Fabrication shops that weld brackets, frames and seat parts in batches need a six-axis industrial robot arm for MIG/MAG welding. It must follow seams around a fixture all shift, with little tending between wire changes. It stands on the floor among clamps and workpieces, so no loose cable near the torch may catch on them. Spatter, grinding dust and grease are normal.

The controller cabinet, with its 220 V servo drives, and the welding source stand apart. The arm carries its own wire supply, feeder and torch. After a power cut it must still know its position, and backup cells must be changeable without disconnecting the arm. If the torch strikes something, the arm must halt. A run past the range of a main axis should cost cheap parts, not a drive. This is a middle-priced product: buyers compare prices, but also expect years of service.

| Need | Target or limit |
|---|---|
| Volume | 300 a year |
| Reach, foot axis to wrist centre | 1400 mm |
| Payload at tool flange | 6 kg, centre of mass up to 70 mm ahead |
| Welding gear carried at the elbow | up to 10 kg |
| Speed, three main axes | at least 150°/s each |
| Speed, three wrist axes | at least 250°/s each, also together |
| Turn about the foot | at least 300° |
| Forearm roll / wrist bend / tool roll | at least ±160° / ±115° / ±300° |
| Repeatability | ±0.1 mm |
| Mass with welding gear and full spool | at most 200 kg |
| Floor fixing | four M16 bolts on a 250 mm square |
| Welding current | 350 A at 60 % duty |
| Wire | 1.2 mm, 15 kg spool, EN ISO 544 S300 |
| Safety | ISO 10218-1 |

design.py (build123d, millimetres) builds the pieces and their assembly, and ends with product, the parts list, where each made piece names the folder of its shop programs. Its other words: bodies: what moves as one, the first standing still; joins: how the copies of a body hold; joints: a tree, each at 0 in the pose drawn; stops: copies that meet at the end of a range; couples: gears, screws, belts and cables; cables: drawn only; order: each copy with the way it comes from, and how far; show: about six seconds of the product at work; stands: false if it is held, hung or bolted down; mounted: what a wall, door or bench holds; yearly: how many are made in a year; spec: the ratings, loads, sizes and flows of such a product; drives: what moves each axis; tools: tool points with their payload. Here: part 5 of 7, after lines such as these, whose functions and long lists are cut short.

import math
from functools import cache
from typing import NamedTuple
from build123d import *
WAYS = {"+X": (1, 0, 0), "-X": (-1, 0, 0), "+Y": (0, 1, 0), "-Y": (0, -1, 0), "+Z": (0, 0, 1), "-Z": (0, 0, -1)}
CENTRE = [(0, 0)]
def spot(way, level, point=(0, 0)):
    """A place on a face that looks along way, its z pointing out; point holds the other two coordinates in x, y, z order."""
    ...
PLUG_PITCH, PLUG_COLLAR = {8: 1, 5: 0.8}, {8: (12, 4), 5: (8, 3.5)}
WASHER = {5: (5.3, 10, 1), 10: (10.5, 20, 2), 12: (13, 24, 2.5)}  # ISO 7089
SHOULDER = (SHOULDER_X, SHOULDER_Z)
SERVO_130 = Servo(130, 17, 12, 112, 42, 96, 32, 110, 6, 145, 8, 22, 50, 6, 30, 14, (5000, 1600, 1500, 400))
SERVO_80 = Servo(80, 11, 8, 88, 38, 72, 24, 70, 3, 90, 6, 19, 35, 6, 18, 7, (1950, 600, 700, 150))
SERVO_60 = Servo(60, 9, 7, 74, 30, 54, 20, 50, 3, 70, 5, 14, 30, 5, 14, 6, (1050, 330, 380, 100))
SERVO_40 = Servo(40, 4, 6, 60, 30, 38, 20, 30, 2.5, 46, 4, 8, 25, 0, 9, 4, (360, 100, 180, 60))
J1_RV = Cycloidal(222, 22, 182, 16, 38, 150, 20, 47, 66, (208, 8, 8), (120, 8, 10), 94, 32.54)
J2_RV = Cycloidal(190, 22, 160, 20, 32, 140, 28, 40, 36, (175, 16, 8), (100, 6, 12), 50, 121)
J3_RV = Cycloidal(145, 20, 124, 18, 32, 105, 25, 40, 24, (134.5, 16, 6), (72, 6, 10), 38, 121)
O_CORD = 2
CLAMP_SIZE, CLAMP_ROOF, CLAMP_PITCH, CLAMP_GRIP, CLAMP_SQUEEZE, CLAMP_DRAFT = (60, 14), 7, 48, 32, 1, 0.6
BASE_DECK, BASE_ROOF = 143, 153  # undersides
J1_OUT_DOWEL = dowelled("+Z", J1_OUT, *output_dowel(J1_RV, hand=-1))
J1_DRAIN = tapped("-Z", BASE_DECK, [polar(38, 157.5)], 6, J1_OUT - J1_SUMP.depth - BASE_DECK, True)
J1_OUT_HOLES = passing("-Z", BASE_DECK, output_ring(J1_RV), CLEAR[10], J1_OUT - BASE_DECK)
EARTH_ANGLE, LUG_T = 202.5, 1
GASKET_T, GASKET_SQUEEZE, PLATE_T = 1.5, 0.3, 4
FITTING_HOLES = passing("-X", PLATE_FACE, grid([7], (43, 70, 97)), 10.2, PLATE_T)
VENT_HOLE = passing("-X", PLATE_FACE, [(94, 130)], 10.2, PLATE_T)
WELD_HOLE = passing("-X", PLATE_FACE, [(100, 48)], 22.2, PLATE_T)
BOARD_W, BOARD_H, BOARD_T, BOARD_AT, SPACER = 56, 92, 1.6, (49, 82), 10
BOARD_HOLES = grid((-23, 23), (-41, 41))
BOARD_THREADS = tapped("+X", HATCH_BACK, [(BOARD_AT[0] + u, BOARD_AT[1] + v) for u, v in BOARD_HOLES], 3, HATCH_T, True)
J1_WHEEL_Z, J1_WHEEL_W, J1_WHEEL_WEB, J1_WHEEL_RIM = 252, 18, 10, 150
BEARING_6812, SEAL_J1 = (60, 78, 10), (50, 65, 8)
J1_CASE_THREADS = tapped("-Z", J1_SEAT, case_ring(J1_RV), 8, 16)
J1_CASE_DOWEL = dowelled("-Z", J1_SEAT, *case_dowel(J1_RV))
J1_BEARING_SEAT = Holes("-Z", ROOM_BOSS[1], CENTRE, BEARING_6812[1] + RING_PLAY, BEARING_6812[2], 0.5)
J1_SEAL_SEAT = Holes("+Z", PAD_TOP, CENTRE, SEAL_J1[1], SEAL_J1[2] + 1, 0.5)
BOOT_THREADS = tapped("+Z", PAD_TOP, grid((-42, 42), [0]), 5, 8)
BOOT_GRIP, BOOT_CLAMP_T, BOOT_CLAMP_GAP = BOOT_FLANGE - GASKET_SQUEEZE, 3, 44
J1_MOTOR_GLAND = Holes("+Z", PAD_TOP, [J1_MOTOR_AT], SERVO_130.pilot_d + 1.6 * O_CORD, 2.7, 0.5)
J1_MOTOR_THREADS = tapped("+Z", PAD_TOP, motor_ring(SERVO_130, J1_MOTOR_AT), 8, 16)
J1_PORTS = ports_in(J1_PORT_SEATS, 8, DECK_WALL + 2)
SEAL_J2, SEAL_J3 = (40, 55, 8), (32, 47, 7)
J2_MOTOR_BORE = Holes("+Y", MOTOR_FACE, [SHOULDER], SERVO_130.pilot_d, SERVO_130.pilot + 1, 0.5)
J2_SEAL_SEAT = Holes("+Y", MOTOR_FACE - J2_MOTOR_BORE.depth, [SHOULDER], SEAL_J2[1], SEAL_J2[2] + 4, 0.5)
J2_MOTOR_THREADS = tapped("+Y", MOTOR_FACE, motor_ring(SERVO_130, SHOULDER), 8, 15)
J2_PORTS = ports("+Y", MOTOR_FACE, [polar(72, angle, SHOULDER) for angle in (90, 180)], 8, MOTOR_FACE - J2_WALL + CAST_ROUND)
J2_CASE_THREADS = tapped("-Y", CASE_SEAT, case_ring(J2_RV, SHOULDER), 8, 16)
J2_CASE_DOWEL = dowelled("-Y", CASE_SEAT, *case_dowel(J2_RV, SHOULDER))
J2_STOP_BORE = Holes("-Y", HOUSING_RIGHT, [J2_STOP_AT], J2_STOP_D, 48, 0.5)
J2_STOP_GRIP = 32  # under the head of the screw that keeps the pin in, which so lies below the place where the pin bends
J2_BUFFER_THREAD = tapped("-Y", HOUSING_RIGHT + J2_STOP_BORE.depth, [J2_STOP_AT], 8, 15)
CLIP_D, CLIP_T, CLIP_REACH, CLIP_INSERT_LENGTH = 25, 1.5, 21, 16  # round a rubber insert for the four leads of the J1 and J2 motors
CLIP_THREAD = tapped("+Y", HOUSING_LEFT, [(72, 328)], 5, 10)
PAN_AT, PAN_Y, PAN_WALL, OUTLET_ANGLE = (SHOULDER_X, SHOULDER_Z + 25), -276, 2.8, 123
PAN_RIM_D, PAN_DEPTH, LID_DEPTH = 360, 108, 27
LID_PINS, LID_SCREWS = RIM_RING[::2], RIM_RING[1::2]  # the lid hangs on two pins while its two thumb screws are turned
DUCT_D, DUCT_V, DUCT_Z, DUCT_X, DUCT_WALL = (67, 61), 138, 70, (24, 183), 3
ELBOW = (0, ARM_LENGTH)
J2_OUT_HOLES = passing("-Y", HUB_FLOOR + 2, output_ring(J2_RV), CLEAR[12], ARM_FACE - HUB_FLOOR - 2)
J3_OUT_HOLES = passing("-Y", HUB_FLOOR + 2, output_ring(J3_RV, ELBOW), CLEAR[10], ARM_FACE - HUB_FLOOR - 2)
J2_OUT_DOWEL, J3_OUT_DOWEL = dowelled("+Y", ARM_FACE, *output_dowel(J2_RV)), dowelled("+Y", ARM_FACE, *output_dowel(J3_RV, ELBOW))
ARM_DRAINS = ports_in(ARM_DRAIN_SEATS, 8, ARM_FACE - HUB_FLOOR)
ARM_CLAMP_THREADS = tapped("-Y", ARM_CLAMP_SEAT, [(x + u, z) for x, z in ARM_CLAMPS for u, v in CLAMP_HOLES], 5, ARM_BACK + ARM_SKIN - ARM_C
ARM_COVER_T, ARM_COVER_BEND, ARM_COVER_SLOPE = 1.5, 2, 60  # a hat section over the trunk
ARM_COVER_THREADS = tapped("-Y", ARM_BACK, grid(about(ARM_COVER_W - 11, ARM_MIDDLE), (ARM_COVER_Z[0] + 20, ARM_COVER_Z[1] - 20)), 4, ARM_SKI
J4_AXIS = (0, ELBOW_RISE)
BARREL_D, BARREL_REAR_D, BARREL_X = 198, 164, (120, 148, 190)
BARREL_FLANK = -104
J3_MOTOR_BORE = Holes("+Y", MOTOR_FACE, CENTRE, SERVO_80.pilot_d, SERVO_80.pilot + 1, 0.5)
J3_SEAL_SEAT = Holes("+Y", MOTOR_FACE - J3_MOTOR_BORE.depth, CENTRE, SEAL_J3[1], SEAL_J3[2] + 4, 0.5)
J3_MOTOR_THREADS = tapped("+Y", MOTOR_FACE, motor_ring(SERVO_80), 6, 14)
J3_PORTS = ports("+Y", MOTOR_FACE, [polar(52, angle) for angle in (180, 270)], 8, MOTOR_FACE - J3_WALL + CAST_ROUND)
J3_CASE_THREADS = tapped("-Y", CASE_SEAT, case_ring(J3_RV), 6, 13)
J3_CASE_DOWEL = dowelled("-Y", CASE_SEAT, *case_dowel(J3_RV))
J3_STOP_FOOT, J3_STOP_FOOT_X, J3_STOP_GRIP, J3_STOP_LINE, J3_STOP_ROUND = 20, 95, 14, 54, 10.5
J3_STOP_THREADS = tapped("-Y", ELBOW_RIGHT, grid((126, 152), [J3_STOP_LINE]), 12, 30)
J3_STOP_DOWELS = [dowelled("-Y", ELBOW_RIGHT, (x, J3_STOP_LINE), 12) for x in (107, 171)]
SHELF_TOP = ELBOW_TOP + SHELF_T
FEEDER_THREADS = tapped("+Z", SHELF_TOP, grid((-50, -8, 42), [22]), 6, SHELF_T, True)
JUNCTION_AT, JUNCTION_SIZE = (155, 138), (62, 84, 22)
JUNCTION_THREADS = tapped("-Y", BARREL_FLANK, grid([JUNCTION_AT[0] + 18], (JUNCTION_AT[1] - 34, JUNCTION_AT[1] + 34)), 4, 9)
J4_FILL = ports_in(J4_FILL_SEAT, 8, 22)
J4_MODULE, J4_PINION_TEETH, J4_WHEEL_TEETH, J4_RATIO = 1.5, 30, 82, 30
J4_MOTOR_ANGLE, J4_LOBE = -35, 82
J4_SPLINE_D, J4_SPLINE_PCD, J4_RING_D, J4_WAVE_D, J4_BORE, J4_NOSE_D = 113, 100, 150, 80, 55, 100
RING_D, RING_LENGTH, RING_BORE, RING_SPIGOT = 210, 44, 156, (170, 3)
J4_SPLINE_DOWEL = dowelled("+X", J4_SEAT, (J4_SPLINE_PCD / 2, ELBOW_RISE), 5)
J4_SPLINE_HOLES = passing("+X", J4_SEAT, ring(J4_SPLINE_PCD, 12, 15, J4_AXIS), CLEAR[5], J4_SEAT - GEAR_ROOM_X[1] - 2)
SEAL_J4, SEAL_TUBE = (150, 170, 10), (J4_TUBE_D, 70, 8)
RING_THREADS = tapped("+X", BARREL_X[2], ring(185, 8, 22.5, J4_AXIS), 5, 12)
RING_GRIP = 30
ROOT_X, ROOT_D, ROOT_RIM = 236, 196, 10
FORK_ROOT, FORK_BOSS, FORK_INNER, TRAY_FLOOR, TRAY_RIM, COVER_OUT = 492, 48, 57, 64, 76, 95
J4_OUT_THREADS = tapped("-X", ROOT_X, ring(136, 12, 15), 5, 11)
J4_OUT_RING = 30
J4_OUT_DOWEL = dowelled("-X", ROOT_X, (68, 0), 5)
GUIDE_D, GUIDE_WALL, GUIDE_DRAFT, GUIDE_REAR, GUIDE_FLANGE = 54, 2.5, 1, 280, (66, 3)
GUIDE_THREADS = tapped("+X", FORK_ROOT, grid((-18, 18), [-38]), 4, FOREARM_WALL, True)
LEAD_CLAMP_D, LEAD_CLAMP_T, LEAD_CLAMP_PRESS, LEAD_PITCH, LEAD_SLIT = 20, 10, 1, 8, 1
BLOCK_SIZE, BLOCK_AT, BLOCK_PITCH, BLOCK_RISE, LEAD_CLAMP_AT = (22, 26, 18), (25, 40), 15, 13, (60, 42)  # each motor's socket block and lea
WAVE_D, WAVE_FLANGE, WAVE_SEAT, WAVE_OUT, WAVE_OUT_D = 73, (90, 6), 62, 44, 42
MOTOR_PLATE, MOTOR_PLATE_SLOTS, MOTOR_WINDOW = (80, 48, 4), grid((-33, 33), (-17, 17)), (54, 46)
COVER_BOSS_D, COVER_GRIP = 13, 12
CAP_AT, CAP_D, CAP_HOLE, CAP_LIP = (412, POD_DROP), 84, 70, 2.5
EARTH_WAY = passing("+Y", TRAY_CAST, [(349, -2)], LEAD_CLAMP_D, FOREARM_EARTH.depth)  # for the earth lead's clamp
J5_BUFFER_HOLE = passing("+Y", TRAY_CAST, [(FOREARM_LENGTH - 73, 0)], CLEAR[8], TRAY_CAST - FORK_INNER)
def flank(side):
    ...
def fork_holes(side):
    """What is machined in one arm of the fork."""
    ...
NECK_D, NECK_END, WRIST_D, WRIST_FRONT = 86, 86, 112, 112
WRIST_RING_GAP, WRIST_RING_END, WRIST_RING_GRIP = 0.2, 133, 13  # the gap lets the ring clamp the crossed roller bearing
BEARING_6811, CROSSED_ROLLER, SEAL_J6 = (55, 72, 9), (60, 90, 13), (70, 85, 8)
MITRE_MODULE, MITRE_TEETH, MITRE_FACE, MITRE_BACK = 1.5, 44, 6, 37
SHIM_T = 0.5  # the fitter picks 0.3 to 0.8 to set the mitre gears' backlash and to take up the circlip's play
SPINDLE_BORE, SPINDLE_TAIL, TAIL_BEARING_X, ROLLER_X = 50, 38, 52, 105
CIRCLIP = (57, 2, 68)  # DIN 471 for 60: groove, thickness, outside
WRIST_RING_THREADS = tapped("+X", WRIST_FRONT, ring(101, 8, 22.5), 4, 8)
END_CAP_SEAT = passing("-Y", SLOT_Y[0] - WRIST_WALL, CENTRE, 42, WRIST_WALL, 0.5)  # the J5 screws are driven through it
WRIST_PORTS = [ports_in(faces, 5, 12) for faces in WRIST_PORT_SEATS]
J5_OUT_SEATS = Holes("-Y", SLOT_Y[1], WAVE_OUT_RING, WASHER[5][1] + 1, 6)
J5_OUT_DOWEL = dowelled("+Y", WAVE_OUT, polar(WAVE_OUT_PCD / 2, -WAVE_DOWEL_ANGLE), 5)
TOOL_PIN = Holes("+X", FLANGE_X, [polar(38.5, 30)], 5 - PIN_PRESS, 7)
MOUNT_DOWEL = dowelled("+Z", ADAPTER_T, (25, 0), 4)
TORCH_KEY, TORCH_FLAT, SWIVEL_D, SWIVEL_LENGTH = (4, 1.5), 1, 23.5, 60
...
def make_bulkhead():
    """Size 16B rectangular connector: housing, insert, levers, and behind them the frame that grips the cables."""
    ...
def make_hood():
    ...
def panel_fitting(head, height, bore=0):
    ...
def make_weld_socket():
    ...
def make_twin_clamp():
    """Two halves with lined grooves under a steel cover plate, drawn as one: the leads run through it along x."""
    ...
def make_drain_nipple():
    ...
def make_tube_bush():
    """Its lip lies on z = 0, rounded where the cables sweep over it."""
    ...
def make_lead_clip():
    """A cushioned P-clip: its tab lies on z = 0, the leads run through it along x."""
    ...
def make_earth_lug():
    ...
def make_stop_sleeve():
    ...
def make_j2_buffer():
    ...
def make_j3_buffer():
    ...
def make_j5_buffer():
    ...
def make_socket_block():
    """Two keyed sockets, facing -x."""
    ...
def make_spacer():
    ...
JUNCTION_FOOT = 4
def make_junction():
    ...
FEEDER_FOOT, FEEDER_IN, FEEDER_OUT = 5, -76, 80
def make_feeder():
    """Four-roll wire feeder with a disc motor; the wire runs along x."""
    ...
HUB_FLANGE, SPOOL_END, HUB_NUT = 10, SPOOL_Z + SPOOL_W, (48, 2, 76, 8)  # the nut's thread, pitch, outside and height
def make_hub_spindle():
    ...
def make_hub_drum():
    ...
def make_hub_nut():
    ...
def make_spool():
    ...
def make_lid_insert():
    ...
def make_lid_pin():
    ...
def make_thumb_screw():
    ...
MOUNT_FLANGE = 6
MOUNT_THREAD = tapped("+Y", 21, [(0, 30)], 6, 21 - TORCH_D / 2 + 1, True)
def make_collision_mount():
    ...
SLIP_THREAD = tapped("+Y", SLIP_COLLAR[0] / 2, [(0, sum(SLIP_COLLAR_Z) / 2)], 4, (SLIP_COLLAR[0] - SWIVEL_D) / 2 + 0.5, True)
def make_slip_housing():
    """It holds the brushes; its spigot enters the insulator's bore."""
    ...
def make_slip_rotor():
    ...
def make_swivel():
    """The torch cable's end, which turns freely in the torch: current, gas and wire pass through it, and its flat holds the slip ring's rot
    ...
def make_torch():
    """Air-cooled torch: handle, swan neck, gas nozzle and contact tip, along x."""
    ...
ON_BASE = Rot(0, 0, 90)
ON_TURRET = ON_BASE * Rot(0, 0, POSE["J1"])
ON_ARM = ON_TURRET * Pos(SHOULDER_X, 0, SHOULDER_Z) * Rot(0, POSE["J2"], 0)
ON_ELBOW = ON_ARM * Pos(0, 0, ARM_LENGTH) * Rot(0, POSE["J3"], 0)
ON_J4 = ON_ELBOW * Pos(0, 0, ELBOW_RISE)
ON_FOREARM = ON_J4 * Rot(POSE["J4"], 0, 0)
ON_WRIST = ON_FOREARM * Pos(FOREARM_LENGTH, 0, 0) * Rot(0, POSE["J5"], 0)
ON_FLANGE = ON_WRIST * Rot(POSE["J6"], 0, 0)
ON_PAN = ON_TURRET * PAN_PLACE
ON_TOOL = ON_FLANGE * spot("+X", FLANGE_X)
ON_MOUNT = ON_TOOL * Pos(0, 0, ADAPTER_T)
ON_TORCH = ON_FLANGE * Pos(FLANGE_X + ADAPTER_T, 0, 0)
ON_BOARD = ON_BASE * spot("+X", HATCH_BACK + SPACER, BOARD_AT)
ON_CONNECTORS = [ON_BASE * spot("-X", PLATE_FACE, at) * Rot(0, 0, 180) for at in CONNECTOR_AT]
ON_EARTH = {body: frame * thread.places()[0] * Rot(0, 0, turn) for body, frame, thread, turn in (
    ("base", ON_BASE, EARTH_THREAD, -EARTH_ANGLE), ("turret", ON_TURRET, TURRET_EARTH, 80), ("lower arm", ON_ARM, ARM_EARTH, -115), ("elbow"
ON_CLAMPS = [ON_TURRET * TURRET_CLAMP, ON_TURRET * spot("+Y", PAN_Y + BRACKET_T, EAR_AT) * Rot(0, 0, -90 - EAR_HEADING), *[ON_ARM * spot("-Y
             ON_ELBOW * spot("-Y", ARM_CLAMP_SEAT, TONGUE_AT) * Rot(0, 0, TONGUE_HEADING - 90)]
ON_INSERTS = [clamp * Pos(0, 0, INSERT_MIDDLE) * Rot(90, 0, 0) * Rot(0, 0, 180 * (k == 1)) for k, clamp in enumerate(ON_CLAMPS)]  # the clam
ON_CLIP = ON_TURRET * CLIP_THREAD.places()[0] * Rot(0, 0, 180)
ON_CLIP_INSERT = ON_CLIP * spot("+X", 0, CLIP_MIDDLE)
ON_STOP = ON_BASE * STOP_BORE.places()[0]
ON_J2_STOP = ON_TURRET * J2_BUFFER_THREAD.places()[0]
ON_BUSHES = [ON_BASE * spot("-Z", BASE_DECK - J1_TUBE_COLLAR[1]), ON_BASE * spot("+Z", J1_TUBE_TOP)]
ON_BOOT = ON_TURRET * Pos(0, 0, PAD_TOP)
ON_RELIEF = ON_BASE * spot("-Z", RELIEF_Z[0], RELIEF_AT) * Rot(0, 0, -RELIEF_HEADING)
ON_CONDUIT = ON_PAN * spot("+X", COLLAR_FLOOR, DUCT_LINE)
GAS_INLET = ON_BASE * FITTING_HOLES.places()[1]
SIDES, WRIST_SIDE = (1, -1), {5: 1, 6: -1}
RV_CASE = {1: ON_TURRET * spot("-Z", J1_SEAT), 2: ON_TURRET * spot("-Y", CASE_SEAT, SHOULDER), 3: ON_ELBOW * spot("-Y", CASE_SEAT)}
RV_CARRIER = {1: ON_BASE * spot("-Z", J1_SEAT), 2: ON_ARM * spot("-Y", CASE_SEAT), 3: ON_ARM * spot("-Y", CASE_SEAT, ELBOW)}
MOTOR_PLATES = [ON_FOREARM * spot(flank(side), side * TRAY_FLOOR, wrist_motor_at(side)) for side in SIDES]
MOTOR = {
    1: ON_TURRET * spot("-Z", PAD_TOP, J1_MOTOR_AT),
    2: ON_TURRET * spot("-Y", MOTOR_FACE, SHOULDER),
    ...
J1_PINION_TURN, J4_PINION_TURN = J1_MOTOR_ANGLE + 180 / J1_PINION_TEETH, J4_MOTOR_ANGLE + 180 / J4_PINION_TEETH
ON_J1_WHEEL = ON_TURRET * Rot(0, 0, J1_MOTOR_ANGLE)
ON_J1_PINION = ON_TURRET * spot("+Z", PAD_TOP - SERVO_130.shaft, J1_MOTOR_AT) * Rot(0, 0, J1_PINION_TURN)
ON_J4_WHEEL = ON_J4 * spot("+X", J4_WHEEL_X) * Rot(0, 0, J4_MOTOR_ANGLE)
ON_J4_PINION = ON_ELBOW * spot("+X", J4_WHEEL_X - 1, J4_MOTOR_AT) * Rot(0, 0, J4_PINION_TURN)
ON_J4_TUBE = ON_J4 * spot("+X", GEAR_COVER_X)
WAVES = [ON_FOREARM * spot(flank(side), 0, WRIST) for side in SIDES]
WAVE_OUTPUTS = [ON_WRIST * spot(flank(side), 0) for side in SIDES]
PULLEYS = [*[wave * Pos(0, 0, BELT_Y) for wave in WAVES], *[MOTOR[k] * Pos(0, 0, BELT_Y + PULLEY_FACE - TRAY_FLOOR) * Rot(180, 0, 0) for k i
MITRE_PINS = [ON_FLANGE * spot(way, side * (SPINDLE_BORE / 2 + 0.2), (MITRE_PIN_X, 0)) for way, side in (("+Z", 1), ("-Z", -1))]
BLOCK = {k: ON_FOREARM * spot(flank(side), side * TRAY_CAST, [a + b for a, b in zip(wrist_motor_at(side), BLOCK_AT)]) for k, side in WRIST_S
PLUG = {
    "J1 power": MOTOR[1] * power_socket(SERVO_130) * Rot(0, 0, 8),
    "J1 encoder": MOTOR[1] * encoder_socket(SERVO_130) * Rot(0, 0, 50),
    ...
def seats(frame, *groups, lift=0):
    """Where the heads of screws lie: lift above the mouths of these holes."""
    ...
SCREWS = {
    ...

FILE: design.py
    "Board screw": ("ISO4762", 3, 6, [ON_BOARD * Pos(*at, BOARD_T) for at in BOARD_HOLES]),
    "Earth screw": ("ISO4762", 5, 8, [lug * Pos(0, 0, LUG_T) for lug in ON_EARTH.values()]),
    "J1 output screw": ("ISO4762", 10, 35, seats(ON_BASE, J1_OUT_HOLES)),
    "J1 case screw": ("ISO4762", 8, 35, seats(ON_TURRET, J1_CASE_THREADS, lift=J1_RV.flange)),
    "J1 wheel screw": ("ISO4762", 6, 20, seats(ON_J1_WHEEL, J1_SLEEVE_THREADS, lift=J1_WHEEL_WEB)),
    "J1 pinion screw": ("ISO4026", 6, 6, seats(ON_J1_PINION, J1_SET_SCREW, lift=6 - J1_SET_SCREW.depth)),
    "J1 motor screw": ("ISO4762", 8, 25, seats(ON_TURRET, J1_MOTOR_THREADS, lift=SERVO_130.flange)),
    "J1 grease plug": ("DIN908", 8, 8, seats(ON_TURRET, J1_PORTS)),
    "J2 grease plug": ("DIN908", 8, 8, seats(ON_TURRET, J2_PORTS)),
    "J2 motor screw": ("ISO4762", 8, 25, seats(ON_TURRET, J2_MOTOR_THREADS, lift=SERVO_130.flange)),
    "J2 input screw": ("ISO4762", 8, 50, [MOTOR[2] * Pos(0, 0, INPUT_END)]),
    "J2 case screw": ("ISO4762", 8, 35, seats(ON_TURRET, J2_CASE_THREADS, lift=J2_RV.flange)),
    "J2 output screw": ("ISO4762", 12, 45, seats(ON_ARM, J2_OUT_HOLES, lift=WASHER[12][2])),
    "J3 output screw": ("ISO4762", 10, 40, seats(ON_ARM, J3_OUT_HOLES, lift=WASHER[10][2])),
    "Arm drain plug": ("DIN908", 8, 8, seats(ON_ARM, ARM_DRAINS)),
    "J2 buffer screw": ("ISO4762", 8, 45, seats(ON_TURRET, J2_BUFFER_THREAD, lift=J2_STOP_GRIP)),
    "J3 buffer screw": ("ISO4762", 12, 40, seats(ON_ELBOW, J3_STOP_THREADS, lift=J3_STOP_GRIP)),
    "J5 buffer screw": ("ISO7380", 8, 20, seats(ON_FOREARM, J5_BUFFER_HOLE)),
    "Arm cover screw": ("ISO7380", 4, 8, seats(ON_ARM, ARM_COVER_THREADS, lift=ARM_COVER_T)),
    "Clip screw": ("ISO4762", 5, 12, seats(ON_TURRET, CLIP_THREAD, lift=2 * CLIP_T)),
    "Boot screw": ("ISO4762", 5, 12, seats(ON_TURRET, BOOT_THREADS, lift=BOOT_GRIP + BOOT_CLAMP_T)),
    "Turret clamp screw": ("ISO4762", 5, 40, seats(ON_CLAMPS[0], TURRET_CLAMP_THREADS, lift=CLAMP_GRIP)),
    "Ear clamp screw": ("ISO4762", 5, 40, seats(ON_TURRET, EAR_THREADS, lift=CLAMP_GRIP)),
    "Arm clamp screw": ("ISO4762", 5, 40, seats(ON_ARM, ARM_CLAMP_THREADS, lift=CLAMP_GRIP)),
    "Elbow clamp screw": ("ISO4762", 5, 40, seats(ON_ELBOW, TONGUE_THREADS, lift=CLAMP_GRIP)),
    "J3 input screw": ("ISO4762", 6, 65, [MOTOR[3] * Pos(0, 0, INPUT_END)]),
    "J3 case screw": ("ISO4762", 6, 30, seats(ON_ELBOW, J3_CASE_THREADS, lift=J3_RV.flange)),
    "J3 motor screw": ("ISO4762", 6, 20, seats(ON_ELBOW, J3_MOTOR_THREADS, lift=SERVO_80.flange)),
    "J3 grease plug": ("DIN908", 8, 8, seats(ON_ELBOW, J3_PORTS)),
    "Junction screw": ("ISO4762", 4, 12, seats(ON_ELBOW, JUNCTION_THREADS, lift=JUNCTION_FOOT)),
    "J4 ring screw": ("ISO4762", 5, 40, seats(ON_ELBOW, RING_THREADS, lift=RING_GRIP)),
    "J4 grease plug": ("DIN908", 8, 8, seats(ON_ELBOW, J4_FILL)),
    "J4 drain plug": ("DIN908", 8, 8, seats(ON_J4 * spot("+X", BARREL_X[2]), J4_DRAIN)),
    "J4 spline screw": ("ISO4762", 5, 30, seats(ON_J4, J4_SPLINE_THREADS, lift=J4_SPLINE_HOLES.depth)),
    "J4 output screw": ("ISO4762", 5, 40, seats(ON_FOREARM, J4_OUT_THREADS, lift=J4_OUT_RING)),
    "J4 wheel screw": ("ISO4762", 4, 16, seats(ON_J4_WHEEL, J4_WHEEL_HOLES)),
    "J4 pinion screw": ("ISO4026", 4, 5, seats(ON_J4_PINION, J4_SET_SCREW, lift=5 - J4_SET_SCREW.depth)),
    "J4 motor screw": ("ISO4762", 5, 14, seats(ON_ELBOW, J4_MOTOR_THREADS, lift=SERVO_60.flange)),
    "Gear cover screw": ("ISO4762", 5, 20, seats(ON_ELBOW, GEAR_COVER_HOLES)),
    "J4 tube screw": ("ISO4762", 4, 12, seats(ON_J4_TUBE, J4_TUBE_HOLES)),
    "Shelf screw": ("ISO4762", 6, 20, seats(ON_ELBOW, SHELF_HOLES)),
    "Feeder screw": ("ISO4762", 6, 12, seats(ON_ELBOW, FEEDER_THREADS, lift=FEEDER_FOOT)),
    **{f"J{k} unit screw": ("ISO4762", 4, 14, seats(ON_FOREARM, fork_holes(side)["unit"], lift=WAVE_FLANGE[1])) for k, side in WRIST_SIDE.items()},
    **{f"J{k} plate screw": ("ISO4762", 4, 12, seats(ON_FOREARM, fork_holes(side)["plate"], lift=MOTOR_PLATE[2])) for k, side in WRIST_SIDE.items()},
    **{f"J{k} motor screw": ("ISO4762", 4, 10, seats(MOTOR[k], MOTOR_PLATE_THREADS, lift=SERVO_40.flange)) for k in (5, 6)},
    **{f"J{k} block screw": ("ISO4762", 3, 25, seats(ON_FOREARM, fork_holes(side)["block"], lift=BLOCK_SIZE[2])) for k, side in WRIST_SIDE.items()},
    "Guide screw": ("ISO4762", 4, 10, seats(ON_FOREARM, GUIDE_THREADS, lift=GUIDE_FLANGE[1])),
    **{f"{name} cover screw": ("ISO4762", 4, 20, seats(ON_FOREARM, fork_holes(side)["cover"], lift=COVER_GRIP)) for name, side in (("Left", 1), ("Right", -1))},
    "Pulley screw": ("ISO4026", 3, 10, [pulley * spot("+X", SERVO_40.shaft_d / 2 - 0.5 + 10, PULLEY_THREAD.points[0]) for pulley in PULLEYS]),
    "J5 output screw": ("ISO4762", 5, 20, seats(ON_WRIST, J5_OUT_SEATS, lift=WASHER[5][2] - J5_OUT_SEATS.depth)),
    "Mitre screw": ("ISO4762", 5, 16, seats(WAVE_OUTPUTS[1], MITRE_HOLES)),
    "Wrist ring screw": ("ISO4762", 4, 20, seats(ON_WRIST, WRIST_RING_THREADS, lift=WRIST_RING_GAP + WRIST_RING_GRIP)),
    "Wrist grease plug": ("DIN908", 5, 5, seats(ON_WRIST, *WRIST_PORTS)),
    "Tool screw": ("ISO4762", 5, 16, seats(ON_TOOL, ADAPTER_HOLES)),
    "Mount screw": ("ISO4762", 4, 14, seats(ON_TOOL, MOUNT_THREADS, lift=MOUNT_FLANGE)),
    "Torch screw": ("ISO4762", 6, 12, [ON_MOUNT * spot("+Y", TORCH_D / 2 - TORCH_FLAT + 12, MOUNT_THREAD.points[0])]),
    "Slip housing screw": ("ISO4762", 3, 16, seats(ON_TOOL, SLIP_HOLES)),
    "Slip ring screw": ("ISO4026", 4, 10, [ON_TOOL * spot("+Y", SWIVEL_D / 2 - SLIP_FLAT + 10, SLIP_THREAD.points[0])]),
    "Bracket screw": ("ISO4762", 10, 25, seats(ON_TURRET, BRACKET_HOLES)),
    "Hub screw": ("ISO7380", 6, 20, seats(ON_TURRET, HUB_HOLES)),
    "Pan screw": ("ISO7380", 5, 12, seats(ON_TURRET, PAN_THREADS, lift=PAN_WALL)),
}


def screws(name):
    standard, m, length, places = SCREWS[name]
    screw = {"ISO4762": cap_screw, "ISO7380": button_screw, "ISO4026": set_screw, "DIN908": screw_plug}[standard](m, length)
    return [place * screw for place in places]


# Each dowel that clocks a joint: the piece it is pressed into, that piece's frame, and its hole
DOWELS = {
    "J1 output dowel": ("Base", ON_BASE, J1_OUT_DOWEL),
    "J1 case dowel": ("Turret", ON_TURRET, J1_CASE_DOWEL),
    "J2 case dowel": ("Turret", ON_TURRET, J2_CASE_DOWEL),
    "J2 output dowel": ("Lower arm", ON_ARM, J2_OUT_DOWEL),
    "J3 output dowel": ("Lower arm", ON_ARM, J3_OUT_DOWEL),
    "J3 case dowel": ("Elbow", ON_ELBOW, J3_CASE_DOWEL),
    "J3 stop rear dowel": ("Elbow", ON_ELBOW, J3_STOP_DOWELS[0]),
    "J3 stop front dowel": ("Elbow", ON_ELBOW, J3_STOP_DOWELS[1]),
    "J4 spline dowel": ("Elbow", ON_ELBOW, J4_SPLINE_DOWEL),
    "J4 output dowel": ("Forearm", ON_FOREARM, J4_OUT_DOWEL),
    "J5 case dowel": ("Forearm", ON_FOREARM, fork_holes(1)["dowel"]),
    "J6 case dowel": ("Forearm", ON_FOREARM, fork_holes(-1)["dowel"]),
    "J5 output dowel": ("Wrist housing", ON_WRIST, J5_OUT_DOWEL),
    "Mount dowel": ("Torch insulator", ON_TOOL, MOUNT_DOWEL),
}


# Beside the large spigots of J1 to J4 a round dowel would centre the reducer a second time. These are diamond pins, each with its joint's axis:
# their two lands stand across the radius and clock the reducer, which finds its centre on the spigot alone
DIAMOND_PINS = {"J1 output dowel": CENTRE[0], "J1 case dowel": CENTRE[0], "J2 case dowel": SHOULDER, "J2 output dowel": CENTRE[0], "J3 output dowel": ELBOW, "J3 case dowel": CENTRE[0],
                "J4 spline dowel": J4_AXIS, "J4 output dowel": CENTRE[0]}
DIAMOND_LAND, DIAMOND_FLANK, DIAMOND_NECK, DIAMOND_PLAY = {5: 1, 6: 1, 8: 1.6, 10: 2.5}, 30, 0.5, 0.01  # the head of DIN 6321 form C


def diamond_pin(d):
    land = DIAMOND_LAND[d] / 2
    reach = math.sqrt(d**2 / 4 - land**2)
    waist, tip = land + reach * math.tan(math.radians(DIAMOND_FLANK)), reach + land / math.tan(math.radians(DIAMOND_FLANK))
    with BuildPart() as pin:
        add(stepped(0, [(d, d - DIAMOND_NECK), (d - DIAMOND_NECK, d + DIAMOND_NECK), (d - DIAMOND_PLAY, 2 * d)]))
        with BuildSketch(Plane.XY.offset(d)):
            Circle(d)
            Polygon((waist, 0), (0, tip), (-waist, 0), (0, -tip), align=None, mode=Mode.SUBTRACT)
        extrude(amount=d, mode=Mode.SUBTRACT)
    return pin.part


def dowel(name):
    host, frame, hole = DOWELS[name]
    d = round(hole.d)
    seat = seats(frame, hole, lift=-d)[0]
    if name not in DIAMOND_PINS:
        return seat * stepped(0, [(d, 2 * d)])
    axis = (seat.inverse() * frame * spot(hole.way, hole.level, DIAMOND_PINS[name])).position
    return seat * Rot(0, 0, math.degrees(math.atan2(axis.Y, axis.X))) * diamond_pin(d)


def each(places, piece):
    return [place * piece for place in places]


if __name__ == "__main__":
    assembly = Compound(children=[
        ON_BASE * make_base(),  # Base-1
        ON_BASE * make_floor_gasket(),  # Floor gasket-1
        ON_BASE * make_floor_plate(),  # Floor plate-1
        ON_STOP * make_stop_pin(),  # Stop pin-1
        ON_STOP * make_stop_sleeve(),  # J1 buffer-1
        ON_BASE * make_plate_gasket(),  # Plate gasket-1
        ON_BASE * make_connector_plate(),  # Connector plate-1
        *each(ON_CONNECTORS, make_bulkhead()),  # Connector housing
        *each(ON_CONNECTORS, make_hood()),  # Connector hood
        GAS_INLET * panel_fitting(14, 14, bore=4),  # Gas fitting-1
        seats(ON_BASE, FITTING_HOLES)[2] * panel_fitting(14, 14),  # Spare fitting-1
        seats(ON_BASE, FITTING_HOLES)[0] * panel_fitting(14, 14),  # Drain fitting-1
        seats(ON_BASE, J1_DRAIN)[0] * make_drain_nipple(),  # Drain nipple-1
        *each(seats(ON_BASE, VENT_HOLE), panel_fitting(14, 8)),  # Breather
        *each(seats(ON_BASE, FITTING_HOLES, VENT_HOLE, lift=-PLATE_T - 5), nut(10, 16, 5)),  # Fitting nut
        seats(ON_BASE, WELD_HOLE)[0] * Rot(0, 0, 180) * make_weld_socket(),  # Welding socket-1
        ON_BASE * make_relief_bracket(),  # Relief bracket-1
        ON_RELIEF * make_twin_clamp(),  # Twin clamp-1
        ON_BASE * make_hatch_gasket(),  # Hatch gasket-1
        ON_BASE * make_battery_hatch(),  # Battery hatch-1
        *each(seats(ON_BASE, BOARD_THREADS), make_spacer()),  # Board spacer
        ON_BOARD * make_battery_board(),  # Battery board-1
        *each(ON_EARTH.values(), make_earth_lug()),  # Earth lug
        ON_BASE * Pos(0, 0, BASE_DECK) * make_j1_tube(),  # J1 tube-1
        *each(ON_BUSHES, make_tube_bush()),  # Tube bush
        RV_CARRIER[1] * rv_carrier(J1_RV),  # J1 reducer carrier-1
        RV_CARRIER[1] * Pos(0, 0, J1_RV.out - 0.5) * o_ring(J1_RV.face_ring),  # J1 face O-ring-1
        RV_CASE[1] * rv_case(J1_RV),  # J1 reducer case-1
        RV_CASE[1] * Pos(0, 0, -7) * o_ring(J1_RV.spigot_d - 3),  # J1 case O-ring-1
        ON_J1_WHEEL * make_j1_sleeve(),  # J1 reducer centre gear-1
        ON_J1_WHEEL * Pos(0, 0, J1_WHEEL_Z) * make_j1_wheel(),  # J1 wheel-1
        ON_TURRET * Pos(0, 0, J1_BEARING_SEAT.level) * bearing_ring(BEARING_6812, False),  # J1 bearing inner-1
        ON_TURRET * Pos(0, 0, J1_BEARING_SEAT.level) * bearing_ring(BEARING_6812, True),  # J1 bearing outer-1
        seats(ON_TURRET, J1_SEAL_SEAT, lift=SEAL_J1[2] - J1_SEAL_SEAT.depth)[0] * Rot(180, 0, 0) * lip_seal(SEAL_J1),  # J1 seal-1
        ON_TURRET * make_turret(),  # Turret-1

        ON_J2_STOP * make_j2_stop_pin(),  # J2 stop pin-1
        seats(ON_TURRET, J2_STOP_BORE)[0] * make_j2_buffer(),  # J2 buffer-1
        ON_CLIP * make_lead_clip(),  # Lead clip-1
        ON_CLIP_INSERT * make_clip_insert(),  # Clip insert-1
        ON_BOOT * make_j1_boot(),  # J1 boot-1
        ON_BOOT * Pos(0, 0, BOOT_GRIP) * make_boot_clamp(),  # Boot clamp-1
        ON_J1_PINION * make_j1_pinion(),  # J1 pinion-1
        MOTOR[1] * Pos(0, 0, J1_MOTOR_GLAND.depth / 2) * o_ring(SERVO_130.pilot_d),  # J1 motor O-ring-1
        MOTOR[1] * servo_stator(SERVO_130),  # J1 motor stator-1
        MOTOR[1] * Rot(0, 0, -J1_PINION_TURN) * servo_rotor(SERVO_130),  # J1 motor rotor-1
        MOTOR[1] * servo_brake(SERVO_130),  # J1 motor brake-1
        MOTOR[1] * servo_encoder(SERVO_130),  # J1 motor encoder-1
        PLUG["J1 power"] * angled_plug(*ANGLED_POWER_PLUG),  # J1 power plug-1
        PLUG["J1 encoder"] * angled_plug(*ANGLED_ENCODER_PLUG),  # J1 encoder plug-1
        MOTOR[2] * servo_stator(SERVO_130),  # J2 motor stator-1
        MOTOR[2] * servo_rotor(SERVO_130),  # J2 motor rotor-1
        MOTOR[2] * servo_brake(SERVO_130),  # J2 motor brake-1
        MOTOR[2] * servo_encoder(SERVO_130),  # J2 motor encoder-1
        PLUG["J2 power"] * straight_plug(*POWER_PLUG),  # J2 power plug-1
        PLUG["J2 encoder"] * straight_plug(*ENCODER_PLUG),  # J2 encoder plug-1
        MOTOR[2] * Pos(0, 0, J2_MOTOR_BORE.depth + J2_SEAL_SEAT.depth - SEAL_J2[2]) * lip_seal(SEAL_J2),  # J2 seal-1
        MOTOR[2] * rv_input(J2_RV, SERVO_130, SEAL_J2),  # J2 reducer input gear-1
        RV_CASE[2] * rv_case(J2_RV),  # J2 reducer case-1
        RV_CASE[2] * Pos(0, 0, -7) * o_ring(J2_RV.spigot_d - 3),  # J2 case O-ring-1
        RV_CARRIER[2] * rv_carrier(J2_RV),  # J2 reducer carrier-1
        RV_CARRIER[2] * Pos(0, 0, J2_RV.out - 0.5) * o_ring(J2_RV.face_ring),  # J2 face O-ring-1
        ON_TURRET * make_spool_bracket(),  # Spool bracket-1
        ON_PAN * make_spool_pan(),  # Spool pan-1
        ON_PAN * Pos(0, 0, PAN_DEPTH + LID_DEPTH + 2 * PAN_WALL) * Rot(180, 0, 0) * make_spool_lid(),  # Spool lid-1
        *each([ON_PAN * Pos(*at, PAN_DEPTH) for at in LID_SCREWS], make_lid_insert()),  # Lid insert
        *each([ON_PAN * Pos(*at, PAN_DEPTH) for at in LID_PINS], make_lid_pin()),  # Lid pin
        *each([ON_PAN * Pos(*at, PAN_DEPTH + 2 * PAN_WALL) for at in LID_SCREWS], make_thumb_screw()),  # Lid screw
        ON_PAN * make_wire_outlet(),  # Wire outlet-1
        ON_CONDUIT * panel_fitting(14, 14, bore=4),  # Conduit fitting-1
        ON_CONDUIT * Pos(0, 0, -DUCT_WALL - 5) * nut(10, 16, 5),  # Conduit nut-1
        ON_PAN * make_hub_spindle(),  # Spool spindle-1
        ON_PAN * make_hub_drum(),  # Spool hub-1
        ON_PAN * make_spool(),  # Wire spool-1
        ON_PAN * Pos(0, 0, SPOOL_END) * make_hub_nut(),  # Spool nut-1
        ON_ARM * make_lower_arm(),  # Lower arm-1
        *each(seats(ON_ARM, J2_OUT_HOLES), washer(12)),  # J2 washer
        *each(seats(ON_ARM, J3_OUT_HOLES), washer(10)),  # J3 washer
        *each(ON_CLAMPS, make_harness_clamp()),  # Harness clamp
        *each(ON_INSERTS, make_harness_insert()),  # Harness insert
        ON_ARM * make_arm_cover(),  # Arm cover-1
        RV_CARRIER[3] * rv_carrier(J3_RV),  # J3 reducer carrier-1
        RV_CARRIER[3] * Pos(0, 0, J3_RV.out - 0.5) * o_ring(J3_RV.face_ring),  # J3 face O-ring-1
        RV_CASE[3] * rv_case(J3_RV),  # J3 reducer case-1
        RV_CASE[3] * Pos(0, 0, -7) * o_ring(J3_RV.spigot_d - 3),  # J3 case O-ring-1
        MOTOR[3] * rv_input(J3_RV, SERVO_80, SEAL_J3),  # J3 reducer input gear-1
        MOTOR[3] * Pos(0, 0, J3_MOTOR_BORE.depth + J3_SEAL_SEAT.depth - SEAL_J3[2]) * lip_seal(SEAL_J3),  # J3 seal-1
        MOTOR[3] * servo_stator(SERVO_80),  # J3 motor stator-1
        MOTOR[3] * servo_rotor(SERVO_80),  # J3 motor rotor-1
        MOTOR[3] * servo_brake(SERVO_80),  # J3 motor brake-1
        MOTOR[3] * servo_encoder(SERVO_80),  # J3 motor encoder-1
        PLUG["J3 power"] * angled_plug(*SMALL_PLUG),  # J3 power plug-1
        PLUG["J3 encoder"] * angled_plug(*SMALL_PLUG),  # J3 encoder plug-1
        ON_ELBOW * make_elbow(),  # Elbow-1
        ON_ELBOW * make_j3_stop(),  # J3 stop block-1
        *each(seats(ON_ELBOW, *J3_BUFFER_THREADS), make_j3_buffer()),  # J3 buffer
        ON_ELBOW * spot("-Y", BARREL_FLANK, JUNCTION_AT) * make_junction(),  # Junction box-1
        ON_ELBOW * make_feeder_shelf(),  # Feeder shelf-1
        ON_ELBOW * Pos(0, 0, SHELF_TOP) * make_feeder(),  # Wire feeder-1
        ON_ELBOW * make_gear_cover(),  # Gear cover-1
        *each(seats(ON_ELBOW, GEAR_COVER_PINS, lift=1 - GEAR_COVER_PINS.depth), stepped(0, [(5, 14)])),  # Cover pin
        ON_J4_TUBE * make_j4_tube(),  # J4 tube-1
        ON_J4 * make_j4_divider(),  # J4 divider-1
        ON_J4 * spot("+X", GROMMET_X) * make_j4_grommet(),  # J4 grommet-1
        ON_J4_TUBE * Pos(0, 0, J4_TUBE_GROOVE.depth - O_CORD / 2) * o_ring(J4_TUBE_GROOVE.bore),  # J4 tube O-ring-1
        MOTOR[4] * Pos(0, 0, J4_MOTOR_GROOVE.depth - O_CORD / 2) * o_ring(J4_MOTOR_GROOVE.bore),  # J4 motor O-ring-1
        MOTOR[4] * servo_stator(SERVO_60),  # J4 motor stator-1
        MOTOR[4] * Rot(0, 0, J4_PINION_TURN - 180) * servo_rotor(SERVO_60),  # J4 motor rotor-1
        MOTOR[4] * servo_brake(SERVO_60),  # J4 motor brake-1
        MOTOR[4] * servo_encoder(SERVO_60),  # J4 motor encoder-1
        PLUG["J4 power"] * angled_plug(*SMALL_PLUG),  # J4 power plug-1
        PLUG["J4 encoder"] * angled_plug(*SMALL_PLUG),  # J4 encoder plug-1
        ON_J4_PINION * make_j4_pinion(),  # J4 pinion-1
        ON_J4_WHEEL * make_j4_wheel(),  # J4 wheel-1
        ON_J4 * Rot(J4_MOTOR_ANGLE, 0, 0) * make_j4_generator(),  # J4 wave generator-1
        ON_J4 * make_j4_spline(),  # J4 circular spline-1
        ON_FOREARM * make_j4_output(),  # J4 reducer output-1
        ON_FOREARM * spot("-X", ROOT_X + SEAL_TUBE[2]) * lip_seal(SEAL_TUBE),  # J4 tube seal-1
        ON_J4 * spot("+X", BARREL_X[2]) * make_j4_ring(),  # J4 ring-1
        ON_J4 * spot("-X", BARREL_X[2] + RING_LENGTH) * lip_seal(SEAL_J4),  # J4 seal-1
        ON_FOREARM * make_forearm(),  # Forearm-1
        ON_FOREARM * make_cable_guide(),  # Cable guide-1
        *each(seats(ON_FOREARM, *[fork_holes(side)["clamp"] for side in SIDES], EARTH_WAY, lift=-LEAD_CLAMP_T), make_lead_clamp()),  # Lead clamp
        ON_FOREARM * spot("-Y", FORK_INNER, J5_BUFFER_HOLE.points[0]) * make_j5_buffer(),  # J5 buffer-1
        ON_FOREARM * make_left_cover(),  # Left cover-1
        ON_FOREARM * make_right_cover(),  # Right cover-1
        *each([ON_FOREARM * spot(flank(side), side * COVER_OUT, CAP_AT) for side in SIDES], make_belt_cap()),  # Belt cap
        *each(MOTOR_PLATES, make_motor_plate()),  # Motor plate
        MOTOR[5] * servo_stator(SERVO_40),  # J5 motor stator-1
        MOTOR[5] * servo_rotor(SERVO_40),  # J5 motor rotor-1
        MOTOR[5] * servo_brake(SERVO_40),  # J5 motor brake-1
        MOTOR[5] * servo_encoder(SERVO_40),  # J5 motor encoder-1
        MOTOR[6] * servo_stator(SERVO_40),  # J6 motor stator-1
        MOTOR[6] * servo_rotor(SERVO_40),  # J6 motor rotor-1
        MOTOR[6] * servo_brake(SERVO_40),  # J6 motor brake-1
        MOTOR[6] * servo_encoder(SERVO_40),  # J6 motor encoder-1
        BLOCK[5] * make_socket_block(),  # J5 socket block-1
        PLUG["J5 power"] * straight_plug(*WRIST_PLUG),  # J5 power plug-1
        PLUG["J5 encoder"] * straight_plug(*WRIST_PLUG),  # J5 encoder plug-1
        BLOCK[6] * make_socket_block(),  # J6 socket block-1
        PLUG["J6 power"] * straight_plug(*WRIST_PLUG),  # J6 power plug-1
        PLUG["J6 encoder"] * straight_plug(*WRIST_PLUG),  # J6 encoder plug-1
        *each(PULLEYS, make_pulley()),  # Pulley
        ON_FOREARM * belt(1),  # J5 belt-1
        ON_FOREARM * belt(-1),  # J6 belt-1
        WAVES[0] * make_wave_case(),  # J5 reducer case-1
        WAVES[0] * make_wave_generator(),  # J5 wave generator-1
        WAVE_OUTPUTS[0] * make_wave_output(),  # J5 reducer output-1
        WAVES[1] * make_wave_case(),  # J6 reducer case-1
        WAVES[1] * make_wave_generator(),  # J6 wave generator-1
        WAVE_OUTPUTS[1] * make_wave_output(),  # J6 reducer output-1
        WAVE_OUTPUTS[1] * make_drive_mitre(),  # Drive mitre gear-1
        WAVE_OUTPUTS[1] * Pos(0, 0, WAVE_OUT - SHIM_T) * make_mitre_shim(),  # Mitre shim-1
        WAVE_OUTPUTS[1] * Pos(0, 0, MITRE_BACK) * bearing_ring(BEARING_6811, False),  # Cheek bearing inner-1
        WAVE_OUTPUTS[1] * Pos(0, 0, MITRE_BACK) * bearing_ring(BEARING_6811, True),  # Cheek bearing outer-1
        ON_WRIST * make_wrist_housing(),  # Wrist housing-1
        ON_WRIST * make_wrist_liner(),  # Wrist liner-1
        ON_WRIST * spot("+X", 0) * make_x_ring(),  # Liner seal-1
        seats(ON_WRIST, END_CAP_SEAT, lift=-END_CAP_SEAT.depth)[0] * make_end_cap(),  # Wrist end cap-1
        *each(seats(ON_WRIST, J5_OUT_SEATS, lift=-J5_OUT_SEATS.depth), washer(5)),  # J5 washer
        ON_WRIST * spot("+X", WRIST_FRONT + WRIST_RING_GAP) * make_wrist_ring(),  # Wrist ring-1
        ON_WRIST * spot("-X", WRIST_RING_END) * lip_seal(SEAL_J6),  # J6 seal-1
        ON_WRIST * spot("+X", ROLLER_X) * bearing_ring(CROSSED_ROLLER, True),  # J6 bearing outer-1
        ON_WRIST * spot("+X", ROLLER_X) * bearing_ring(CROSSED_ROLLER, False),  # J6 bearing inner-1
        ON_WRIST * spot("+X", TAIL_BEARING_X) * bearing_ring(BEARING_6811, True),  # Tail bearing outer-1
        ON_WRIST * spot("+X", TAIL_BEARING_X) * bearing_ring(BEARING_6811, False),  # Tail bearing inner-1
        ON_FLANGE * spot("+X", CIRCLIP_X) * make_circlip(),  # J6 circlip-1
        ON_FLANGE * spot("-X", ROLLER_X) * stepped(0, [(CIRCLIP[2], SHIM_T)], CROSSED_ROLLER[0] + 0.1, 0),  # J6 shim ring-1
        ON_FLANGE * spot("+X", 0) * make_flange_mitre(),  # Flange mitre gear-1
        *each(MITRE_PINS, stepped(0, [MITRE_PIN], lead=0.4)),  # Mitre pin
        ON_FLANGE * make_flange_spindle(),  # Flange-1
        seats(ON_FLANGE, TOOL_PIN, lift=1 - TOOL_PIN.depth)[0] * stepped(0, [(5, 14)]),  # Tool pin-1
        ON_TOOL * make_torch_insulator(),  # Torch insulator-1
        ON_MOUNT * make_collision_mount(),  # Collision mount-1
        PLUG["switch"] * straight_plug(*SWITCH_PLUG),  # Switch plug-1
        ON_TOOL * make_slip_housing(),  # Slip ring housing-1
        ON_TOOL * make_slip_rotor(),  # Slip ring rotor-1
        PLUG["slip ring"] * straight_plug(*SWITCH_PLUG),  # Slip ring plug-1
        ON_TORCH * make_torch(),  # Torch-1
        ON_TORCH * make_swivel(),  # Torch swivel-1
        dowel("J1 output dowel"),  # J1 output dowel-1
        dowel("J1 case dowel"),  # J1 case dowel-1
        dowel("J2 case dowel"),  # J2 case dowel-1
        dowel("J2 output dowel"),  # J2 output dowel-1
        dowel("J3 output dowel"),  # J3 output dowel-1
        dowel("J3 case dowel"),  # J3 case dowel-1
        dowel("J3 stop rear dowel"),  # J3 stop rear dowel-1
        dowel("J3 stop front dowel"),  # J3 stop front dowel-1
        dowel("J4 spline dowel"),  # J4 spline dowel-1
        dowel("J4 output dowel"),  # J4 output dowel-1
        dowel("J5 case dowel"),  # J5 case dowel-1
        dowel("J6 case dowel"),  # J6 case dowel-1
        dowel("J5 output dowel"),  # J5 output dowel-1
        dowel("Mount dowel"),  # Mount dowel-1
        *screws("Plate screw"),  # Plate screw
        *screws("Floor plate screw"),  # Floor plate screw
        *screws("Hatch screw"),  # Hatch screw
        *screws("Stop screw"),  # Stop screw
        *screws("Connector screw"),  # Connector screw
        *screws("Relief screw"),  # Relief screw
        *screws("Twin clamp screw"),  # Twin clamp screw
        *screws("Board screw"),  # Board screw
        *screws("Earth screw"),  # Earth screw
        *screws("J1 output screw"),  # J1 output screw
        *screws("J1 case screw"),  # J1 case screw
        *screws("J1 wheel screw"),  # J1 wheel screw
        *screws("J1 pinion screw"),  # J1 pinion screw
        *screws("J1 motor screw"),  # J1 motor screw
        *screws("J1 grease plug"),  # J1 grease plug
        *screws("J2 grease plug"),  # J2 grease plug
        *screws("J2 motor screw"),  # J2 motor screw
        *screws("J2 input screw"),  # J2 input screw
        *screws("J2 case screw"),  # J2 case screw
        *screws("J2 output screw"),  # J2 output screw
        *screws("J3 output screw"),  # J3 output screw
        *screws("Arm drain plug"),  # Arm drain plug
        *screws("J2 buffer screw"),  # J2 buffer screw
        *screws("J3 buffer screw"),  # J3 buffer screw
        *screws("J5 buffer screw"),  # J5 buffer screw
        *screws("Arm cover screw"),  # Arm cover screw
        *screws("Clip screw"),  # Clip screw
        *screws("Boot screw"),  # Boot screw
        *screws("Turret clamp screw"),  # Turret clamp screw
        *screws("Ear clamp screw"),  # Ear clamp screw
        *screws("Arm clamp screw"),  # Arm clamp screw
        *screws("Elbow clamp screw"),  # Elbow clamp screw
        *screws("J3 input screw"),  # J3 input screw
        *screws("J3 case screw"),  # J3 case screw
        *screws("J3 motor screw"),  # J3 motor screw
        *screws("J3 grease plug"),  # J3 grease plug
        *screws("Junction screw"),  # Junction screw
        *screws("J4 ring screw"),  # J4 ring screw
        *screws("J4 grease plug"),  # J4 grease plug
        *screws("J4 drain plug"),  # J4 drain plug
        *screws("J4 spline screw"),  # J4 spline screw
        *screws("J4 output screw"),  # J4 output screw
        *screws("J4 wheel screw"),  # J4 wheel screw
        *screws("J4 pinion screw"),  # J4 pinion screw
        *screws("J4 motor screw"),  # J4 motor screw
        *screws("Gear cover screw"),  # Gear cover screw
        *screws("J4 tube screw"),  # J4 tube screw
        *screws("Shelf screw"),  # Shelf screw
        *screws("Feeder screw"),  # Feeder screw
        *screws("J5 unit screw"),  # J5 unit screw
        *screws("J6 unit screw"),  # J6 unit screw
        *screws("J5 plate screw"),  # J5 plate screw
        *screws("J6 plate screw"),  # J6 plate screw
        *screws("J5 motor screw"),  # J5 motor screw
        *screws("J6 motor screw"),  # J6 motor screw
        *screws("J5 block screw"),  # J5 block screw
        *screws("J6 block screw"),  # J6 block screw
        *screws("Guide screw"),  # Guide screw
        *screws("Left cover screw"),  # Left cover screw
        *screws("Right cover screw"),  # Right cover screw
        *screws("Pulley screw"),  # Pulley screw
        *screws("J5 output screw"),  # J5 output screw
        *screws("Mitre screw"),  # Mitre screw
        *screws("Wrist ring screw"),  # Wrist ring screw
        *screws("Wrist grease plug"),  # Wrist grease plug
        *screws("Tool screw"),  # Tool screw
        *screws("Mount screw"),  # Mount screw
        *screws("Torch screw"),  # Torch screw
        *screws("Slip housing screw"),  # Slip housing screw
        *screws("Slip ring screw"),  # Slip ring screw
        *screws("Bracket screw"),  # Bracket screw
        *screws("Hub screw"),  # Hub screw
        *screws("Pan screw"),  # Pan screw
    ])


# ======== The product
def point(frame, *at):
    return [round(v, 3) for v in (frame * Pos(*at or (0, 0, 0))).position]


def way(frame, along):
    along = WAYS.get(along, along)
    return [round(v, 6) for v in ((frame * Pos(*along)).position - frame.position).normalized()]


def named(*names):
    """The copies of these pieces: a name with its number, a set of screws, a (name, count), or a piece that is there once."""
    copies = []
    for name in names:
        if isinstance(name, str) and (name[-1].isdigit() and name[-2] == "-" or name[0] == "@"):
            copies.append(name)
        else:
            name, count = name if isinstance(name, tuple) else (name, len(SCREWS[name][3]) if name in SCREWS else 1)
            copies += [f"{name}-{k + 1}" for k in range(count)]
    return copies


def threads(*groups):
    return [{"male": False, "d": h.d, "pitch": h.pitch, "from": point(place), "to": point(place, 0, 0, -h.depth)} for h in groups for place in h.places()]


def stud(d, pitch, length):
    return [{"male": True, "d": d, "pitch": pitch, "from": [0, 0, 0], "to": [0, 0, -length]}]


def made(name, material, finish):
    return {name: {"folder": name.lower().replace(" ", "_"), "material": material, "finish": finish}}


def bought(name, what, finish, grams, **more):
    return {name: {"bought": what, "finish": finish, "grams": grams, **more}}


def rubber(name, what, grams):
    return bought(name, what, "black rubber", grams, material="rubber NBR")


def screw_spec(standard, m, length):
    if standard != "DIN908":
        return {"bought": f"{standard} M{m}x{length}"}
    return {"bought": f"collared screw plug M{m} x {PLUG_PITCH[m]} after DIN 908, with captive NBR sealing ring", "finish": "blackened steel", "grams": {8: 6, 5: 2}[m], "threads": stud(m, PLUG_PITCH[m], length)}


def dowel_spec(name, d):
    if name not in DIAMOND_PINS:
        return {"bought": f"ISO2338 {d}x{2 * d}"}
    return {"bought": f"hardened diamond locating pin {d} x {2 * d}, shank m6, head g6 after DIN 6321 form C", "finish": "steel", "grams": {5: 1.2, 6: 2, 8: 5, 10: 10}[d]}


def bearing(name, what, grams):
    return bought(f"{name} inner", what, "steel", round(0.35 * grams)) | bought(f"{name} outer", what, "steel", round(0.65 * grams))


def motor(k, servo, what, plugs=()):
    pieces = {}
    for part, grams in zip(("stator", "rotor", "brake", "encoder"), servo.grams):
        pieces |= bought(f"J{k} motor {part}", what, "steel" if part == "rotor" else BLACK, grams)
    if shaft_thread(servo):
        pieces[f"J{k} motor rotor"]["threads"] = threads(*shaft_thread(servo))
    for plug, grams in plugs:
        pieces |= bought(f"J{k} {plug}", what, BLACK, grams)
    return pieces


def cycloidal(k, rv, what, grams, third):
    return (bought(f"J{k} reducer case", what, "blackened steel", grams[0]) | bought(f"J{k} reducer carrier", what, "steel", grams[1], threads=threads(rv_threads(rv)))
            | bought(f"J{k} reducer {third}", what, "steel", grams[2], **({"threads": threads(J1_SLEEVE_THREADS)} if k == 1 else {}))
            | {f"J{k} case O-ring": {"bought": f"ORING {rv.spigot_d - 3}x{O_CORD}"}, f"J{k} face O-ring": {"bought": f"ORING {rv.face_ring}x{O_CORD}"}})


def wrist_unit(k, ratio):
    what = f"strain wave reducer unit size 17, {ratio}:1, shaft input, crossed roller output bearing"
    return bought(f"J{k} reducer case", what, "steel", 470) | bought(f"J{k} reducer output", what, "steel", 180, threads=threads(WAVE_THREADS)) | bought(f"J{k} wave generator", what, "steel", 60)


SILVER, ORANGE, DARK, BLACK = "#cfd0d2 paint", "#e2662c paint", "#38383a paint", "#1c1c1e paint"
CASTING, IRON, BAR = "aluminium A356", "ductile iron", "aluminium 6061-T6"
SERVO_NAME = "AC servo motor {} mm, {}, 220 V, 3000 rpm rated, 5000 at most, with shaft seal, 24 V brake of {} N m, thermal protector and 23-bit absolute encoder"
J4_UNIT = f"large-bore hat-type strain wave reducer unit size 32, {J4_BORE} bore, {J4_RATIO}:1, 54 N m, 100 at peak, crossed roller output bearing"
CONNECTOR = "heavy-duty rectangular connector size 16B, 40 poles, 500 V 16 A, mechanically coded, with hood and cable grip frame"
SPOOL_HUB = "spool hub for S300 with drag brake"
HUB_THREAD = {"d": HUB_NUT[0], "pitch": HUB_NUT[1], "from": [0, 0, SPOOL_END + HUB_NUT[3]], "to": [0, 0, SPOOL_END - 2]}
FITTING = "bulkhead push-in fitting for 6 mm hose, M10 x 1"
SOCKET_BLOCK = "terminal block with two keyed circular sockets, 250 V 5 A, and their plugs for a servo motor's flying leads"
TORCH = f"air-cooled robot welding torch, 350 A, {TORCH_BEND} degree neck, keyed shank, with an endless swivel for its cable, which holds a switch pair"
MOUNT = "torch collision mount with normally closed 24 V switch, keyed socket and its plug"
SLIP_RING = f"through-bore signal slip ring, {SWIVEL_D} bore, two circuits of 24 V 2 A, insulating body, with flying lead, keyed socket and its plug"

# The two mitre gears are not stock: a gear maker supplies them to these drawings. The belts' teeth are left off
# The gear cover, the J4 ring and the forearm's covers go on with liquid gasket, which also fills the wrist ring's gap
PIECES = (
